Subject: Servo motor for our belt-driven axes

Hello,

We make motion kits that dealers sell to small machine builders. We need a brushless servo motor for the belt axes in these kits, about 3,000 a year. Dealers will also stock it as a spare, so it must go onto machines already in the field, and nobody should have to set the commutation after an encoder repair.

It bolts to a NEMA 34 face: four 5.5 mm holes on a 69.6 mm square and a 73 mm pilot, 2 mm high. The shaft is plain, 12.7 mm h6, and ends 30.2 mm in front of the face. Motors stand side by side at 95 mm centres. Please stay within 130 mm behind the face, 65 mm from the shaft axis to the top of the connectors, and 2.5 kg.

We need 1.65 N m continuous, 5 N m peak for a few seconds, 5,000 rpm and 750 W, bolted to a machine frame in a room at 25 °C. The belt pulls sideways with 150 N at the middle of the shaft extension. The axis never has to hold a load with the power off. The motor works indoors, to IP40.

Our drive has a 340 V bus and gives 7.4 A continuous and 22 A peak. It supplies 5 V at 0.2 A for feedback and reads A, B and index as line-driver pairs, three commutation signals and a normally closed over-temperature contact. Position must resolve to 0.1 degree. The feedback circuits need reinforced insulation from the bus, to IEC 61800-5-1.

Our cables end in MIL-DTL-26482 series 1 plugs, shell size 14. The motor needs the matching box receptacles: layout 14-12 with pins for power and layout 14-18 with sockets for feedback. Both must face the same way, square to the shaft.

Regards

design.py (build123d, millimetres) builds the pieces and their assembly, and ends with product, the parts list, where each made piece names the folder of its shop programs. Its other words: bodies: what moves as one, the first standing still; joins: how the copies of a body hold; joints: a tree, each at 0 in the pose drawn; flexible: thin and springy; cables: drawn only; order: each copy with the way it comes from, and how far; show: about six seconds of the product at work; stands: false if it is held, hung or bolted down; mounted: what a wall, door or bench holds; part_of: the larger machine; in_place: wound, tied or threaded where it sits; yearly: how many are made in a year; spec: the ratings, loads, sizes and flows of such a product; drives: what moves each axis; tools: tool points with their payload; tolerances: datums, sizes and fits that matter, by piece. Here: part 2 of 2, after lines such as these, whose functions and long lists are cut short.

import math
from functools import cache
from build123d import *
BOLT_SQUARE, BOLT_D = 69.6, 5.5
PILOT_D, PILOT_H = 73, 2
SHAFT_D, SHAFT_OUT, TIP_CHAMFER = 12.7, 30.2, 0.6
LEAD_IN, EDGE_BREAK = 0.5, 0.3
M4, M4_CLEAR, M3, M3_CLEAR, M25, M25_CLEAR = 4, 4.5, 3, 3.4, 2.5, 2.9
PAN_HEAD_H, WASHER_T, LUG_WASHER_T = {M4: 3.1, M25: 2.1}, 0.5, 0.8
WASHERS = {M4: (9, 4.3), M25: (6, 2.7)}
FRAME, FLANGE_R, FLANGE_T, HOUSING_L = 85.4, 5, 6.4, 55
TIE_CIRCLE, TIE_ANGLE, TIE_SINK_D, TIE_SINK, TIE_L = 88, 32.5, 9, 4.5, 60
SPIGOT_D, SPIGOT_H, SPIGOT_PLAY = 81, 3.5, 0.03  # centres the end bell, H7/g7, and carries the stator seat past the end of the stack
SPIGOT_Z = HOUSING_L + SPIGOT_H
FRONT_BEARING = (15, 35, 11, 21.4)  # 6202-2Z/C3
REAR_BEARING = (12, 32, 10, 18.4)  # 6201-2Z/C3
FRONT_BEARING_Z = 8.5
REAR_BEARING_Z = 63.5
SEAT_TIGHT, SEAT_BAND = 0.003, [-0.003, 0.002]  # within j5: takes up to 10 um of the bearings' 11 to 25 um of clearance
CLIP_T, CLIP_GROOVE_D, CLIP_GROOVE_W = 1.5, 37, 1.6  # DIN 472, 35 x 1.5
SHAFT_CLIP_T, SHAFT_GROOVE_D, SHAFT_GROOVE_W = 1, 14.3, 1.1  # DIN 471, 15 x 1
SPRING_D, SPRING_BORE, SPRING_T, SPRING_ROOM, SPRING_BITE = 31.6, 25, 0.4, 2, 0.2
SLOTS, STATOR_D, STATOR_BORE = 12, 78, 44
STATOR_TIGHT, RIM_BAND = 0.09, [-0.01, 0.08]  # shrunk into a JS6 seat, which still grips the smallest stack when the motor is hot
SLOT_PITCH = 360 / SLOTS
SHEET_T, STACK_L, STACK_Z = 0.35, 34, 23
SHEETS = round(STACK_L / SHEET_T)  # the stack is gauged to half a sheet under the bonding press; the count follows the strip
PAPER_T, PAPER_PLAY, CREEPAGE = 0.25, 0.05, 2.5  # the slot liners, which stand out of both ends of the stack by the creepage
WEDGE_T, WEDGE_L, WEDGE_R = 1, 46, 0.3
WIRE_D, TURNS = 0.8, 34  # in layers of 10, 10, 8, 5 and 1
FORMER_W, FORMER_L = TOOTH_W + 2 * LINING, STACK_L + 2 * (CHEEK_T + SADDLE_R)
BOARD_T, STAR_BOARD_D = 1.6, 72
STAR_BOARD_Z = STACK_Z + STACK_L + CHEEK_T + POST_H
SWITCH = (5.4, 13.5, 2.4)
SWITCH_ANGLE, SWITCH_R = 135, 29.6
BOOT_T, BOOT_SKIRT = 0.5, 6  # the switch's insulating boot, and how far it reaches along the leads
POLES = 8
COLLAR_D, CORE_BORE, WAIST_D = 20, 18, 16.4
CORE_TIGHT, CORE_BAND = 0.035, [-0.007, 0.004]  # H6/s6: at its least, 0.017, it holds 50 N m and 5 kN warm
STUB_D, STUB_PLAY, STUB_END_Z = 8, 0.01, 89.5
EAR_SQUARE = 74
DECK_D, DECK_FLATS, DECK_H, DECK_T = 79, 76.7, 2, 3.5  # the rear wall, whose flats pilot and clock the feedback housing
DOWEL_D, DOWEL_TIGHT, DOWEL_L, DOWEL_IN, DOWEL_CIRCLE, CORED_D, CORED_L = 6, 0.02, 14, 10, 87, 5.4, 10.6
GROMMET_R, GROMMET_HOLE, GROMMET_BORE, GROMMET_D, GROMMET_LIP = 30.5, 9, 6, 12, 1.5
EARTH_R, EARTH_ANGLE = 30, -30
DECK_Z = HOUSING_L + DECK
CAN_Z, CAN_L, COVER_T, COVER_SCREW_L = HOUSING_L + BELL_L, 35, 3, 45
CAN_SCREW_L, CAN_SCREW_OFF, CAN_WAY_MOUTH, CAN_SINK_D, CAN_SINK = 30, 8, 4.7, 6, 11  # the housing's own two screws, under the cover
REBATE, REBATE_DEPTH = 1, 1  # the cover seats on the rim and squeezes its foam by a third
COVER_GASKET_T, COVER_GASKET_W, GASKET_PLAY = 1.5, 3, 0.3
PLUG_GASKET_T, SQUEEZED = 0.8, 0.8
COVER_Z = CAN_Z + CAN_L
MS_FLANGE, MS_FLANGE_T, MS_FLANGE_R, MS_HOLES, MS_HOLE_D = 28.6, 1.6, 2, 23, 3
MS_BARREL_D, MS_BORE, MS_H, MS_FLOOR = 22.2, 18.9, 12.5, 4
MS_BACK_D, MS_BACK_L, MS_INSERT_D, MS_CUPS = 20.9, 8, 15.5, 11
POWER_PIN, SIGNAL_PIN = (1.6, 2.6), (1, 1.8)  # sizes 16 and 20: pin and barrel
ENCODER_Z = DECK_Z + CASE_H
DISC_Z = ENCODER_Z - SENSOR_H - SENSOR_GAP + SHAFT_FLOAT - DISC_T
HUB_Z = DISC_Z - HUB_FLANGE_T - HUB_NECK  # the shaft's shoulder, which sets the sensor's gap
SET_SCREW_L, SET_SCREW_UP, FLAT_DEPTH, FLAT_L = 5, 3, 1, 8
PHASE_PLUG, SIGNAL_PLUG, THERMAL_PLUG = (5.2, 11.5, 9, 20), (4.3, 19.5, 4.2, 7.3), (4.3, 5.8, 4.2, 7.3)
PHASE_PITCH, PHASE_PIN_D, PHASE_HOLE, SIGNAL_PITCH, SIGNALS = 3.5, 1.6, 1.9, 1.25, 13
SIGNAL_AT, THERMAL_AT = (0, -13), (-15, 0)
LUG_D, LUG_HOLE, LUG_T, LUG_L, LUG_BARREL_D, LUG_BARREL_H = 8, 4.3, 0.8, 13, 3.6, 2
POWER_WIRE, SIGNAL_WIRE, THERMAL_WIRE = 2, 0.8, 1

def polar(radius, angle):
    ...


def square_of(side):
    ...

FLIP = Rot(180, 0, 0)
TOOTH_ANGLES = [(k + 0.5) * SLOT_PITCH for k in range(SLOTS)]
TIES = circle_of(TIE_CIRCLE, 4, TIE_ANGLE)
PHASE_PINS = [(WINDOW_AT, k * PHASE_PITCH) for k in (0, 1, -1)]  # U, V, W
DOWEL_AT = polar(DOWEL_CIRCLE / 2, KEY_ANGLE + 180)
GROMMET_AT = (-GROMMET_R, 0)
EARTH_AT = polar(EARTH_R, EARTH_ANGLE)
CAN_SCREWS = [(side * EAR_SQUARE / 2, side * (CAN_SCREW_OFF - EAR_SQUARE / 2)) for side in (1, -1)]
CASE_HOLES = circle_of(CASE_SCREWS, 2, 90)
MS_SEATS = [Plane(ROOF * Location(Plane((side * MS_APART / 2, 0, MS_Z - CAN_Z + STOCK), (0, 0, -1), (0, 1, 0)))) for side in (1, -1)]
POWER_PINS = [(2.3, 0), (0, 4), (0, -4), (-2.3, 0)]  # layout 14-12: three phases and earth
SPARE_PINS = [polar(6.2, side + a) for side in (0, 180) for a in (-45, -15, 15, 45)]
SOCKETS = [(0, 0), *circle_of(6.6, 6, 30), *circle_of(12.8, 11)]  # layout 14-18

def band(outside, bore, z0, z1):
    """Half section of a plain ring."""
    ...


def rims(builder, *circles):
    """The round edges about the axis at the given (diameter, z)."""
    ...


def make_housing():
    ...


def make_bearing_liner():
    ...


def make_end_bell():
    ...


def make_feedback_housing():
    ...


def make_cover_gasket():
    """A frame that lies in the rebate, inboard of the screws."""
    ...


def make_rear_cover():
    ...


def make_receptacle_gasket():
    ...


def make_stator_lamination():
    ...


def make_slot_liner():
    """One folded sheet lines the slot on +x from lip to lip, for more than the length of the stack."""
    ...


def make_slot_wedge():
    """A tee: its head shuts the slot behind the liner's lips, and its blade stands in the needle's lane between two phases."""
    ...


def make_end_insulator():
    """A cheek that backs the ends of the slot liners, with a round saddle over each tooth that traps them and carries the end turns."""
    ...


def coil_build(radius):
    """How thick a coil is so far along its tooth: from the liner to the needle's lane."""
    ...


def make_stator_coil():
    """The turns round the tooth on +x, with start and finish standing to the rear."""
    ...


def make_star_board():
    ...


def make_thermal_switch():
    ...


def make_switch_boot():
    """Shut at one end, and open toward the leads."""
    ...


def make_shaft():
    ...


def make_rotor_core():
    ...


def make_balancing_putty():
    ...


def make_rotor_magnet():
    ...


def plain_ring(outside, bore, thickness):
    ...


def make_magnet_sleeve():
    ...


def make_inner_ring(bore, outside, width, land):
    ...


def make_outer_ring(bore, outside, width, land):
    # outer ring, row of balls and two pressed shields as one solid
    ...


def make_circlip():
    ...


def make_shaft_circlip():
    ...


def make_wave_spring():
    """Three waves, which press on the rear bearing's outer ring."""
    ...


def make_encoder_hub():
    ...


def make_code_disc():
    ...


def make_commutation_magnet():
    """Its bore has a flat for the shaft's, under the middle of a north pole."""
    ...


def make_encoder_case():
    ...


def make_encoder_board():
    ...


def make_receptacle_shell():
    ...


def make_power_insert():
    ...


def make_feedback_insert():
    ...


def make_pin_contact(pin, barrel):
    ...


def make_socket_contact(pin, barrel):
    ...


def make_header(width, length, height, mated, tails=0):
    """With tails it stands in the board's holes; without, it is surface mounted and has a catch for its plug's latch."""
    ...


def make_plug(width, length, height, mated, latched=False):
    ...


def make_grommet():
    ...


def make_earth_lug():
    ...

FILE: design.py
# ---------------------------------------------------------------- fasteners

def make_pan_screw(d, length):
    head_h = PAN_HEAD_H[d]
    with BuildPart() as screw:
        revolve(band(2 * d, 0, 0, head_h))
        fillet(rims(screw, (2 * d, head_h)), head_h / 2)
        revolve(band(d, 0, -length, 0))
        chamfer(rims(screw, (d, -length)), d / 8)
        for plane in (Plane.XZ, Plane.YZ):
            with BuildSketch(plane):
                Polygon((-0.55 * d, head_h), (-d / 8, 0.3 * head_h), (d / 8, 0.3 * head_h), (0.55 * d, head_h), align=None)
            extrude(amount=d / 8, both=True, mode=Mode.SUBTRACT)
    return screw.part


def make_cap_screw(d, length, head_d, key):
    with BuildPart() as screw:
        revolve(band(head_d, 0, 0, d))
        revolve(band(d, 0, -length, 0))
        chamfer(rims(screw, (head_d, d), (d, -length)), d / 10)
        with BuildSketch(Plane.XY.offset(d)):
            RegularPolygon(key / 2, 6, major_radius=False)
        extrude(amount=-0.55 * d, mode=Mode.SUBTRACT)
    return screw.part


def make_set_screw(d, length):
    with BuildPart() as screw:
        revolve(band(d, 0, -length, 0))
        chamfer(rims(screw, (d, -length)), d / 8)
        with BuildSketch():
            RegularPolygon(d / 4, 6, major_radius=False)
        extrude(amount=-d / 2, mode=Mode.SUBTRACT)
    return screw.part


def make_washer(d, thickness=WASHER_T):
    return plain_ring(*WASHERS[d], thickness)


def make_dowel():
    with BuildPart() as dowel:
        revolve(band(DOWEL_D, 0, 0, DOWEL_L))
        chamfer(rims(dowel, (DOWEL_D, 0), (DOWEL_D, DOWEL_L)), EDGE_BREAK)
    return dowel.part


# ---------------------------------------------------------------- places

MOTOR = Plane(origin=(0, 0, FRAME / 2), x_dir=(0, -1, 0), z_dir=(-1, 0, 0))
FRONT, REAR, UP, DOWN = [1, 0, 0], [-1, 0, 0], [0, 0, 1], [0, 0, -1]


def at(z, xy=(0, 0), turn=0):
    """A place at station z."""
    return Location(MOTOR) * Pos(*xy, z) * Rot(0, 0, turn)


POWER, FEEDBACK = (at(CAN_Z) * Location(seat.offset(PLUG_GASKET_T * SQUEEZED)) for seat in MS_SEATS)
OFF_ROOF = list(Plane(POWER).z_dir)
STACK_MID_Z = STACK_Z + STACK_L / 2
END_TURN_Z = STACK_MID_Z + FORMER_L / 2 + coil_build(SWITCH_R)
ON_END_TURN = at(END_TURN_Z, polar(SWITCH_R, SWITCH_ANGLE), SWITCH_ANGLE) * Rot(0, -SLOT_PITCH / 2, 0) * Pos(0, -BOOT_SKIRT / 2, BOOT_T)
LUG = at(DECK_Z, EARTH_AT, EARTH_ANGLE - 90)

if __name__ == "__main__":
    lamination, insulator, coil = make_stator_lamination(), make_end_insulator(), make_stator_coil()
    slot_liner, wedge = make_slot_liner(), make_slot_wedge()
    magnet, putty, gasket = make_rotor_magnet(), make_balancing_putty(), make_receptacle_gasket()
    power_pin, spare_pin, socket = make_pin_contact(*POWER_PIN), make_pin_contact(*SIGNAL_PIN), make_socket_contact(*SIGNAL_PIN)
    tie_screw, cover_screw, can_screw = make_pan_screw(M4, TIE_L), make_pan_screw(M4, COVER_SCREW_L), make_cap_screw(M3, CAN_SCREW_L, 5.5, 2.5)
    encoder_screw, encoder_washer, receptacle_screw = make_pan_screw(M25, 20), make_washer(M25), make_cap_screw(M25, 6, 4.5, 2)
    assembly = Compound(children=[
        at(0) * make_housing(),  # Housing-1
        at(0) * make_bearing_liner(),  # Bearing liner-1
        at(HOUSING_L) * make_end_bell(),  # End bell-1
        at(HOUSING_L + DOWEL_IN - DOWEL_L, DOWEL_AT) * make_dowel(),  # Dowel-1
        at(DECK_Z - DECK_T, GROMMET_AT) * make_grommet(),  # Grommet-1
        *[at(TIE_SINK, xy) * FLIP * tie_screw for xy in TIES],  # Tie screw
        at(CAN_Z) * make_feedback_housing(),  # Feedback housing-1
        *[at(COVER_Z - CAN_SINK, xy) * can_screw for xy in CAN_SCREWS],  # Feedback housing screw
        at(COVER_Z - (REBATE_DEPTH + COVER_GASKET_T) / 2) * make_cover_gasket(),  # Cover gasket-1
        at(COVER_Z) * make_rear_cover(),  # Rear cover-1
        *[at(COVER_Z + COVER_T, xy) * cover_screw for xy in square_of(EAR_SQUARE)],  # Cover screw
        *[at(STACK_Z + k * SHEET_T) * lamination for k in range(SHEETS)],  # Stator lamination
        at(STACK_Z, turn=SLOT_PITCH) * FLIP * insulator,  # End insulator-1
        at(STACK_Z + STACK_L) * insulator,  # End insulator-2
        *[at(STACK_Z - CREEPAGE, turn=k * SLOT_PITCH) * slot_liner for k in range(SLOTS)],  # Slot liner
        *[at(STACK_MID_Z, turn=a) * coil for a in TOOTH_ANGLES],  # Stator coil
        *[at(STACK_MID_Z - WEDGE_L / 2, turn=k * SLOT_PITCH) * wedge for k in range(SLOTS)],  # Slot wedge
        ON_END_TURN * make_thermal_switch(),  # Thermal switch-1
        ON_END_TURN * make_switch_boot(),  # Switch boot-1
        at(STAR_BOARD_Z) * make_star_board(),  # Star board-1
        at(STAR_BOARD_Z + BOARD_T, PHASE_PINS[0]) * make_header(*PHASE_PLUG, tails=3),  # Phase header-1
        at(STAR_BOARD_Z + BOARD_T, PHASE_PINS[0]) * make_plug(*PHASE_PLUG),  # Phase plug-1
        at(0) * make_shaft(),  # Shaft-1
        at(STACK_Z) * make_rotor_core(),  # Rotor core-1
        *[at(STACK_Z, turn=k * 360 / POLES) * magnet for k in range(POLES)],  # Rotor magnet
        at(STACK_Z) * make_magnet_sleeve(),  # Magnet sleeve-1
        *[end * putty for end in (at(STACK_Z, turn=-90), at(STACK_Z + STACK_L, turn=-90) * FLIP)],  # Balancing putty
        at(FRONT_BEARING_Z) * make_inner_ring(*FRONT_BEARING),  # Front bearing inner-1
        at(FRONT_BEARING_Z) * make_outer_ring(*FRONT_BEARING),  # Front bearing outer-1
        at(FRONT_BEARING_Z - CLIP_T) * make_circlip(),  # Circlip-1
        at(FRONT_BEARING_Z - SHAFT_CLIP_T) * make_shaft_circlip(),  # Shaft circlip-1
        at(REAR_BEARING_Z) * make_inner_ring(*REAR_BEARING),  # Rear bearing inner-1
        at(REAR_BEARING_Z) * make_outer_ring(*REAR_BEARING),  # Rear bearing outer-1
        at(REAR_BEARING_Z + REAR_BEARING[2] - SPRING_BITE) * make_wave_spring(),  # Wave spring-1
        at(HUB_Z) * make_encoder_hub(),  # Encoder hub-1
        at(HUB_Z + SET_SCREW_UP, (0, STUB_D / 2 - FLAT_DEPTH + SET_SCREW_L)) * Rot(-90, 0, 0) * make_set_screw(M3, SET_SCREW_L),  # Set screw-1
        at(DISC_Z) * make_code_disc(),  # Code disc-1
        at(DISC_Z) * make_commutation_magnet(),  # Commutation magnet-1
        at(DECK_Z) * make_encoder_case(),  # Encoder case-1
        at(ENCODER_Z) * make_encoder_board(),  # Encoder board-1
        *[at(ENCODER_Z + BOARD_T, xy) * encoder_washer for xy in CASE_HOLES],  # Encoder washer
        *[at(ENCODER_Z + BOARD_T + WASHER_T, xy) * encoder_screw for xy in CASE_HOLES],  # Encoder screw
        at(ENCODER_Z + BOARD_T, SIGNAL_AT, -90) * make_header(*SIGNAL_PLUG),  # Signal header-1
        at(ENCODER_Z + BOARD_T, SIGNAL_AT, -90) * make_plug(*SIGNAL_PLUG, latched=True),  # Signal plug-1
        at(ENCODER_Z + BOARD_T, THERMAL_AT, 180) * make_header(*THERMAL_PLUG),  # Thermal header-1
        at(ENCODER_Z + BOARD_T, THERMAL_AT, 180) * make_plug(*THERMAL_PLUG, latched=True),  # Thermal plug-1
        LUG * make_earth_lug(),  # Earth lug-1
        at(DECK_Z + LUG_T, EARTH_AT) * make_washer(M4, LUG_WASHER_T),  # Lug washer-1
        at(DECK_Z + LUG_T + LUG_WASHER_T, EARTH_AT) * make_washer(M4),  # Earth washer-1
        at(DECK_Z + LUG_T + LUG_WASHER_T + WASHER_T, EARTH_AT) * make_pan_screw(M4, 8),  # Earth screw-1
        *[seat * Pos(0, 0, -PLUG_GASKET_T * (1 + SQUEEZED) / 2) * gasket for seat in (POWER, FEEDBACK)],  # Receptacle gasket
        POWER * make_receptacle_shell(),  # Power receptacle-1
        POWER * make_power_insert(),  # Power insert-1
        *[POWER * Pos(xy) * power_pin for xy in POWER_PINS],  # Power contact
        *[POWER * Pos(xy) * spare_pin for xy in SPARE_PINS],  # Spare contact
        FEEDBACK * make_receptacle_shell(),  # Feedback receptacle-1
        FEEDBACK * make_feedback_insert(),  # Feedback insert-1
        *[FEEDBACK * Pos(xy) * socket for xy in SOCKETS],  # Feedback contact
        *[seat * Pos(*xy, MS_FLANGE_T) * receptacle_screw for seat in (POWER, FEEDBACK) for xy in square_of(MS_HOLES)],  # Receptacle screw
    ])


# ---------------------------------------------------------------- wiring

def via(x, y, z, *way, place=at(0)):
    """A point of a wire and the way that it runs there, given in a place's own coordinates."""
    start, ahead = ((place * Pos(p)).position for p in (Vector(x, y, z), Vector(x, y, z) + Vector(*way).normalized()))
    return ["stator", list(start), list(ahead - start)]


def cup(seat, xy):
    """The solder cup of a receptacle's contact."""
    return via(*xy, -MS_CUPS, *UP, place=seat)


def wire(d, colour, *through):
    return {"d": d, "finish": f"{colour} plastic", "through": list(through)}


PHASE_TOP = STAR_BOARD_Z + BOARD_T + PHASE_PLUG[3]
SIGNAL_TOP = ENCODER_Z + BOARD_T + SIGNAL_PLUG[3]
LOOP_Z = SIGNAL_TOP + 5  # where the signal wires cross behind the encoder
UNDER_BOARD = STAR_BOARD_Z - 2.8
WIRED_SOCKETS = sorted(sorted(SOCKETS)[:SIGNALS], key=lambda xy: xy[1])
SIGNAL_WAYS = [((SIGNALS - 1) / 2 - k) * SIGNAL_PITCH for k in range(SIGNALS)]

phase_wires = [
    wire(POWER_WIRE, colour, via(x, y, PHASE_TOP, 0, 0, 1), via(*over, PHASE_TOP + rise, -0.6, 0.8, 0), cup(POWER, to))
    for colour, (x, y), to, (*over, rise) in zip(("red", "white", "black"), PHASE_PINS, (POWER_PINS[0], POWER_PINS[2], POWER_PINS[1]), ((23, 7, 9), (24, 11, 9), (17, 4, 11)))]
earth_wire = wire(POWER_WIRE, "green", via(LUG_L, 0, LUG_BARREL_H, 1, 0, 0, place=LUG),
                  via(15, -34, DECK_Z + 11, 0, 0, 1), via(15, -23, DECK_Z + 22, 0, 1, 0), cup(POWER, POWER_PINS[3]))
signal_wires = [
    wire(SIGNAL_WIRE, colour, via(x, SIGNAL_AT[1], SIGNAL_TOP, 0, 0, 1), via(x, SIGNAL_AT[1] + 5, LOOP_Z, 0, 1, 0), cup(FEEDBACK, to))
    for colour, x, to in zip(("yellow", "yellow", "brown", "orange", "blue", "red", "black", *["white", "grey"] * 3), SIGNAL_WAYS, WIRED_SOCKETS)]
thermal_wires = [
    wire(THERMAL_WIRE, "yellow", via(s, SWITCH[1] / 2, SWITCH[2] / 2, 0, 1, 0, place=ON_END_TURN),
         via(s, SWITCH[1] / 2 + BOOT_SKIRT, SWITCH[2] / 2, -0.2, 1, 0, place=ON_END_TURN),
         via(*polar(GROMMET_R + s, 165), UNDER_BOARD, *polar(1, 235), 0),
         via(1 - STAR_BOARD_D / 2, s, STAR_BOARD_Z + BOARD_T / 2, 0, -0.4, 1),
         via(-GROMMET_R - 2, s, DECK_Z - DECK_T, 0.3, 0, 1), via(2 - GROMMET_R, s, SIGNAL_TOP, 0, 0, 1),
         via(THERMAL_AT[0] - 6, s, SIGNAL_TOP + 6, 1, 0, 0), via(THERMAL_AT[0], s, SIGNAL_TOP, 0, 0, -1))
    for s in (-SIGNAL_PITCH / 2, SIGNAL_PITCH / 2)]


def copies(name, count, first=1):
    return [f"{name}-{k}" for k in range(first, first + count)]


def put(names, way, travel):
    return {"put": [names] if isinstance(names, str) else names, "from": way, "travel": travel}


def long_screw(length, finish):
    return {"bought": f"DIN 7985 pan head screw M4x{length}, class 8.8, with locking patch", "material": "bolt steel 23MnB4", "finish": finish,
            "threads": [{"male": True, "d": M4, "pitch": 0.7, "from": [0, 0, 0], "to": [0, 0, -length]}]}


LAMINATIONS, COILS, MAGNETS = copies("Stator lamination", SHEETS), copies("Stator coil", SLOTS), copies("Rotor magnet", POLES)
SLOT_LINERS, WEDGES, PUTTY = copies("Slot liner", SLOTS), copies("Slot wedge", SLOTS), copies("Balancing putty", 2)
FRONT_UNIT, REAR_UNIT = "deep groove ball bearing 6202-2Z/C3, 15 x 35 x 11", "deep groove ball bearing 6201-2Z/C3, 12 x 32 x 10"
POWER_UNIT = "MS3112E14-12P box receptacle, 600 V, 4 contacts of 13 A and 8 of 7.5 A"
FEEDBACK_UNIT = "MS3112E14-18S box receptacle, 600 V, 18 contacts of 7.5 A"

product = {
    "name": "NEMA 34 brushless servo motor with encoder",
    "yearly": 3000,
    "pieces": {
        "Housing": {"folder": "housing", "material": "aluminium A380", "finish": "#232426 paint"},  # mounting face and pilot stay bright
        "Bearing liner": {"folder": "bearing_liner", "material": "steel C45", "finish": "steel"},
        "End bell": {"folder": "end_bell", "material": "aluminium A380", "finish": "#232426 paint"},
        "Feedback housing": {"folder": "feedback_housing", "material": "aluminium A380", "finish": "#232426 paint"},
        "Rear cover": {"folder": "rear_cover", "material": "aluminium 5052-H32", "finish": "#f7cf3a paint"},
        "Cover gasket": {"folder": "cover_gasket", "material": "foam", "finish": "black rubber"},  # closed-cell silicone foam
        "Receptacle gasket": {"folder": "receptacle_gasket", "material": "rubber NBR", "finish": "black rubber"},
        # to EN 10106, with bonding varnish
        "Stator lamination": {"folder": "stator_lamination", "material": "electrical steel M270-35A", "finish": "steel"},
        "End insulator": {"folder": "end_insulator", "material": "PBT-GF30 V0", "finish": "#e6dfc8 plastic"},
        # polyester film faced with aramid paper (NMN), class F
        "Slot liner": {"folder": "slot_liner", "material": "PET", "finish": "#f0e6c8 plastic"},
        "Slot wedge": {"folder": "slot_wedge", "material": "PPSU", "finish": "#c9963c plastic"},
        "Star board": {"folder": "star_board", "material": "FR4", "finish": "green plastic"},
        "Shaft": {"folder": "shaft", "material": "stainless steel 420", "finish": "stainless steel"},
        "Rotor core": {"folder": "rotor_core", "material": "sintered steel", "finish": "steel"},
        "Magnet sleeve": {"folder": "magnet_sleeve", "material": "phenolic laminate", "finish": "#a9b27a plastic"},
        "Encoder hub": {"folder": "encoder_hub", "material": "aluminium 6061-T6", "finish": "aluminium"},
        "Encoder case": {"folder": "encoder_case", "material": "PBT-GF30 V0", "finish": "black plastic"},
        "Encoder board": {"folder": "encoder_board", "material": "FR4", "finish": "green plastic"},
        "Stator coil": {"bought": f"enamelled copper wire {WIRE_D} mm, class H, {TURNS} turns wound on the tooth", "material": "copper", "finish": "copper", "grams": 16.2},
        "Rotor magnet": {"bought": "NdFeB N45SH loaf magnet 12.5 x 34 x 3.55, crown R13", "material": "NdFeB", "finish": "nickel", "grams": 9.7},
        # the balancing machine gives each dab's size and place; these are typical
        "Balancing putty": {"bought": "two-part epoxy balancing putty, class H", "material": "epoxy", "finish": "#3f7fbf plastic", "grams": 0.02},
        "Thermal switch": {"bought": "bimetal thermal protector 130 C, normally closed, 250 V 2 A, with triple-insulated leads (reinforced, 1000 V)",
                           "material": "PBT-GF30", "finish": "white plastic", "grams": 1},
        "Switch boot": {"bought": "polyester-aramid insulating end cap 4.5 x 20, three layers, class F, tested to 4 kV", "material": "PET", "finish": "#f0e6c8 plastic", "grams": 0.2},
        "Front bearing inner": {"bought": FRONT_UNIT, "material": "bearing steel 100Cr6", "finish": "steel", "grams": 13},
        "Front bearing outer": {"bought": FRONT_UNIT, "material": "bearing steel 100Cr6", "finish": "steel", "grams": 32},
        "Rear bearing inner": {"bought": REAR_UNIT, "material": "bearing steel 100Cr6", "finish": "steel", "grams": 10},
        "Rear bearing outer": {"bought": REAR_UNIT, "material": "bearing steel 100Cr6", "finish": "steel", "grams": 27},
        "Circlip": {"bought": "DIN 472 circlip 35 x 1.5", "material": "spring steel", "finish": "blackened steel", "grams": 3.5, "flexible": True},
        "Shaft circlip": {"bought": "DIN 471 circlip 15 x 1", "material": "spring steel", "finish": "blackened steel", "grams": 0.7, "flexible": True},
        "Grommet": {"bought": "grommet, bore 6, for a 9 hole in a 3.5 wall", "material": "silicone", "finish": "black rubber"},
        "Wave spring": {"bought": "bearing preload wave spring for a 32 bore, 3.8 free, 90 N at 2", "material": "spring steel", "finish": "blackened steel", "grams": 1, "flexible": True},
        "Code disc": {"bought": "reflective aluminium code disc 31 x 22 x 1.5, 1000 lines and index, bore true to the track within 0.01",
                      "material": "aluminium 6061-T6", "finish": "chrome", "grams": 1.5},
        "Commutation magnet": {"bought": "bonded NdFeB ring magnet 19 x 1.5, D-bore 8 x 7, 8 poles on the face", "material": "NdFeB", "finish": "dark grey plastic", "grams": 2},
        "Phase header": {"bought": "MR30PB-M board header, 3 poles, 500 V, 15 A, 30 A peak", "material": "PA6", "finish": "yellow plastic", "grams": 1.2},
        "Phase plug": {"bought": "MR30-FB plug with hood, 3 poles, 500 V, 15 A, 30 A peak", "material": "PA6", "finish": "yellow plastic", "grams": 1.8},
        "Signal header": {"bought": "JST GH header BM13B-GHS-TBT, 1 A", "material": "PA6", "finish": "#e6dfc8 plastic", "grams": 0.4},
        "Signal plug": {"bought": "JST GH plug GHR-13V-S, 1 A", "material": "PA6", "finish": "white plastic", "grams": 0.4},
        "Thermal header": {"bought": "JST GH header BM02B-GHS-TBT, 1 A", "material": "PA6", "finish": "#e6dfc8 plastic", "grams": 0.1},
        "Thermal plug": {"bought": "JST GH plug GHR-02V-S, 1 A", "material": "PA6", "finish": "white plastic", "grams": 0.1},
        "Earth lug": {"bought": "serrated ring terminal M4 for 1.5 mm2", "material": "copper", "finish": "tin", "grams": 0.7},
        "Power receptacle": {"bought": POWER_UNIT, "material": "aluminium 6061-T6", "finish": "nickel", "grams": 7},
        "Power insert": {"bought": POWER_UNIT, "material": "rubber CR", "finish": "black rubber", "grams": 3},
        "Power contact": {"bought": POWER_UNIT, "material": "brass C360", "finish": "gold", "grams": 0.8},
        "Spare contact": {"bought": POWER_UNIT, "material": "brass C360", "finish": "gold", "grams": 0.4},
        "Feedback receptacle": {"bought": FEEDBACK_UNIT, "material": "aluminium 6061-T6", "finish": "nickel", "grams": 7},
        "Feedback insert": {"bought": FEEDBACK_UNIT, "material": "rubber CR", "finish": "#848d8b plastic", "grams": 4},
        "Feedback contact": {"bought": FEEDBACK_UNIT, "material": "brass C360", "finish": "gold", "grams": 0.4},
        "Tie screw": long_screw(TIE_L, "blackened steel"),
        "Cover screw": long_screw(COVER_SCREW_L, "zinc steel"),
        "Earth screw": {"bought": "ISO7045 M4x8"},
        "Earth washer": {"bought": "DIN137 M4"},
        "Lug washer": {"bought": "ISO7089 M4"},
        "Encoder washer": {"bought": "ISO7089 M2.5"},
        # these four are driven with thread locker, which also seals the holes under the receptacles
        "Feedback housing screw": {"bought": "ISO4762 M3x30"},
        "Encoder screw": {"bought": "ISO7045 M2.5x20"},
        "Receptacle screw": {"bought": "ISO4762 M2.5x6", "finish": "blackened steel"},
        "Set screw": {"bought": "ISO4026 M3x5"},
        "Dowel": {"bought": "ISO2338 6x14"},
    },
    "tolerances": {
        "Housing": {"features": [{"at": [PILOT_D / 2, 0, -PILOT_H / 2], "size": "js8"},
                                 {"at": [STATOR_D / 2, 0, STACK_MID_Z], "size": "JS6"},
                                 {"at": [(SPIGOT_D - SPIGOT_PLAY) / 2, 0, SPIGOT_Z - SPIGOT_H / 2], "size": "js7"}]},
        "Stator lamination": {"features": [{"at": [(STATOR_D + STATOR_TIGHT) / 2, 0, SHEET_T / 2], "size": RIM_BAND}]},
        "Shaft": {"features": [{"at": [SHAFT_D / 2, 0, -SHAFT_OUT / 2], "size": "h6"},
                               {"at": [(FRONT_BEARING[0] + SEAT_TIGHT) / 2, 0, FRONT_BEARING_Z + FRONT_BEARING[2] / 2], "size": SEAT_BAND},
                               {"at": [(REAR_BEARING[0] + SEAT_TIGHT) / 2, 0, REAR_BEARING_Z + REAR_BEARING[2] / 2], "size": SEAT_BAND},
                               {"at": [(CORE_BORE + CORE_TIGHT) / 2, 0, STACK_MID_Z], "size": CORE_BAND}]},
    },
    "bodies": {
        "stator": ["Housing-1"],
        "rotor": ["Shaft-1", "Shaft circlip-1", "Rotor core-1", *MAGNETS, "Magnet sleeve-1", *PUTTY, "Front bearing inner-1", "Rear bearing inner-1",
                  "Encoder hub-1", "Set screw-1", "Code disc-1", "Commutation magnet-1"],
    },
    "joins": [
        ["Housing-1", "Bearing liner-1", "overmould"],  # die cast round it
        ["Dowel-1", "End bell-1", "press"],
        *[[a, b, "glue"] for a, b in zip(LAMINATIONS, LAMINATIONS[1:])],
        *[[sheet, "Housing-1", "press"] for sheet in LAMINATIONS],  # shrunk in as one bonded stack
        # the impregnating varnish bonds insulation and coils to the stack
        ["End insulator-1", LAMINATIONS[0], "glue"],
        ["End insulator-2", LAMINATIONS[-1], "glue"],
        *[[wound, "End insulator-2", "glue"] for wound in COILS],
        *[[lining, wound, "glue"] for lining, wound in zip(SLOT_LINERS, COILS)],
        *[[tee, lining, "glue"] for tee, lining in zip(WEDGES, SLOT_LINERS)],
        *[[wound, "Star board-1", "solder"] for wound in COILS],
        ["Thermal switch-1", "Switch boot-1", "glue"],  # both with heat-conducting epoxy, which also fills the boot's mouth
        ["Switch boot-1", COILS[TOOTH_ANGLES.index(SWITCH_ANGLE)], "glue"],
        ["Phase header-1", "Star board-1", "solder"],
        ["Signal header-1", "Encoder board-1", "solder"],
        ["Thermal header-1", "Encoder board-1", "solder"],
        ["Phase plug-1", "Phase header-1", "press"],  # plugged in and gripped by its sprung contacts
        ["Signal plug-1", "Signal header-1", "snap"],
        ["Thermal plug-1", "Thermal header-1", "snap"],
        ["Rotor core-1", "Shaft-1", "press"],
        *[[dab, "Rotor core-1", "glue"] for dab in PUTTY],
        ["Front bearing inner-1", "Shaft-1", "press"],
        ["Rear bearing inner-1", "Shaft-1", "press"],
        *[[pole, on, "glue"] for pole in MAGNETS for on in ("Rotor core-1", "Magnet sleeve-1")],
        ["Code disc-1", "Encoder hub-1", "glue"],
        ["Commutation magnet-1", "Encoder hub-1", "glue"],
    ],
    "joints": [{"name": "shaft", "type": "hinge", "on": "stator", "moves": "rotor", "at": list(MOTOR.origin), "axis": FRONT}],
    # The magnets alternate north and south. Warm, they link 41 mWb with a phase's 136 turns: 1.65 N m at 6.8 A crest,
    # 5.1 N m at 22 A with the teeth saturating, and 149 V crest between lines at 5000 rpm.
    # A hot phase has 0.68 ohm and loses 47 W with the others at rated torque. At 750 W and 5000 rpm the losses are 63 W: copper 37, iron 21,
    # magnets and bearings 5. At an estimated 1.4 K/W through the mounting face, the winding reaches 113 C from 25 C, under the switch's 130.
    "drives": [{"joint": "shaft", "by": [LAMINATIONS[SHEETS // 2], "Rotor magnet-1"], "rated": 1.65, "peak": 5, "speed": 30000, "brake": False}],
    "tools": [{"on": "Shaft-1", "at": [SHAFT_OUT / 2, 0, FRAME / 2], "payload_kg": 15}],
    # Power rail: the external servo drive, 340 V bus, 7.4 A continuous and 22 A for seconds. Three 16 AWG leads run from the power
    #   receptacle to the phase plug and the star board, which puts four coils in series in each phase. A fourth earths the end bell,
    #   to which housings and cover are screwed on bare faces. Fuses and the current limit are the drive's.
    # Logic rail: the drive's 5 V, 0.2 A. Thirteen 26 AWG wires join the feedback receptacle to the encoder board: the thermal pair,
    #   three Hall signals, 5 V, 0 V, and A, B and index as RS-422 pairs.
    # Thermal switch: two leads to the encoder board, and on to the drive's fault input. The boot and the leads' three layers are reinforced
    #   insulation to IEC 61800-5-1, unbroken as far as the plug, so the pair belongs to the logic side.
    # The stop circuit is the drive's; there is no brake.
    # The wires are PTFE insulated and sleeved at the solder cups; the sleeves are left off
    "cables": [*phase_wires, earth_wire, *signal_wires, *thermal_wires],
    "order": [
        {"group": "winding board", "steps": [{"put": ["Star board-1"]}, put("Phase header-1", REAR, 10)]},
        {"group": "protector", "steps": [{"put": ["Switch boot-1"]}, put("Thermal switch-1", list(Plane(ON_END_TURN).y_dir), 25)]},
        {"group": "wound stator", "steps": [
            {"put": LAMINATIONS[:1]},
            *[put(sheet, REAR, 5) for sheet in LAMINATIONS[1:]],
            put("End insulator-1", FRONT, 20),
            put(SLOT_LINERS, REAR, 45),
            put("End insulator-2", REAR, 20),
            {"put": COILS, "in_place": "wound"},
            put(WEDGES, REAR, 55),
            put("@protector", REAR, 15),
            put("@winding board", REAR, 15)]},  # then impregnated under vacuum and baked, with rim, bore and header masked
        {"group": "rotor", "steps": [
            {"put": ["Shaft-1"]},
            put("Rotor core-1", REAR, 70),  # the press holds the core by its ribs and the shaft by its flat, with a magnet seat over the flat
            put(MAGNETS, REAR, 70),  # north over the flat
            put("Magnet sleeve-1", REAR, 70),
            put(PUTTY[0], FRONT, 60),  # balanced in both recesses to ISO 21940-11 G2.5: 1 g mm in each
            put(PUTTY[1], REAR, 40),
            put(["Rear bearing inner-1", "Rear bearing outer-1"], REAR, 30)]},
        {"group": "bell", "steps": [{"put": ["End bell-1"]}, put("Dowel-1", FRONT, 15), put("Grommet-1", REAR, 10), put("Wave spring-1", FRONT, 30)]},
        {"group": "code wheel", "steps": [{"put": ["Encoder hub-1"]}, put("Code disc-1", REAR, 10)]},
        {"group": "read head", "steps": [{"put": ["Encoder board-1"]}, put(["Signal header-1", "Thermal header-1"], REAR, 10)]},
        {"group": "connector box", "steps": [
            {"put": ["Feedback housing-1"]},
            put(copies("Receptacle gasket", 2), OFF_ROOF, 10),
            put(["Power receptacle-1", "Power insert-1", *copies("Power contact", len(POWER_PINS)), *copies("Spare contact", len(SPARE_PINS))], OFF_ROOF, 20),
            put(["Feedback receptacle-1", "Feedback insert-1", *copies("Feedback contact", len(SOCKETS))], OFF_ROOF, 20),
            put(copies("Receptacle screw", 8), OFF_ROOF, 20)]},
        {"put": ["Bearing liner-1"]},
        put("Housing-1", REAR, 30),  # cast round the liner, not slid on
        put("@wound stator", REAR, 55),  # drops into the housing at 190 C with 0.1 of play or more; the spigot is finished once it has cooled
        put(["Front bearing inner-1", "Front bearing outer-1"], FRONT, 30),
        put("Circlip-1", FRONT, 15),
        put("@rotor", REAR, 120),  # a tube backs the front bearing's inner ring
        put("Shaft circlip-1", FRONT, 45),
        put("@bell", REAR, 45),
        put(copies("Tie screw", 4), FRONT, 70),
        put("@code wheel", REAR, 15),
        put("Set screw-1", UP, 45),
        put("Commutation magnet-1", REAR, 10),
        put("Encoder case-1", REAR, 15),
        put("@read head", REAR, 10),
        put(copies("Encoder washer", 2), REAR, 10),
        put(copies("Encoder screw", 2), REAR, 30),  # to 0.25 N m
        put("Thermal plug-1", REAR, 10),
        put("@connector box", REAR, 40),
        put(copies("Feedback housing screw", 2), REAR, 45),
        put("Earth lug-1", REAR, 40),
        put("Lug washer-1", REAR, 40),
        put("Earth washer-1", REAR, 40),
        put("Earth screw-1", REAR, 45),
        put(["Phase plug-1", "Signal plug-1"], REAR, 50),
        put("Cover gasket-1", REAR, 10),
        put("Rear cover-1", REAR, 10),
        put(copies("Cover screw", 4), REAR, 55),  # then tested: winding to frame at 1.8 kV, winding to feedback contacts at 3 kV
    ],
    "show": [
        {"move": {"shaft": 90}, "seconds": 0.8},
        {"move": {"shaft": 270}, "seconds": 1},
        {"move": {"shaft": -180}, "seconds": 1.2},
        {"move": {"shaft": 1080}, "seconds": 3, "steady": True},
    ],
    "stands": False,
    "mounted": ["Housing-1"],
    "part_of": "servo axis of a robot or machine",
    "spec": {
        "grams": 2200,
        "size": [SHAFT_OUT + COVER_Z + COVER_T + PAN_HEAD_H[M4], FRAME, POWER.position.Z + MS_H],
        "mates": [["Housing-1", f"holes {BOLT_SQUARE}"]],  # NEMA 34
        "volts": 340,
        "watts": 750,
        "ip": 40,
        "loads": [{"joint": "shaft", "newton_metres": 5}, {"on": "Shaft-1", "newtons": 150, "way": DOWN, "at": [SHAFT_OUT / 2, 0, FRAME / 2]}],
    },
}
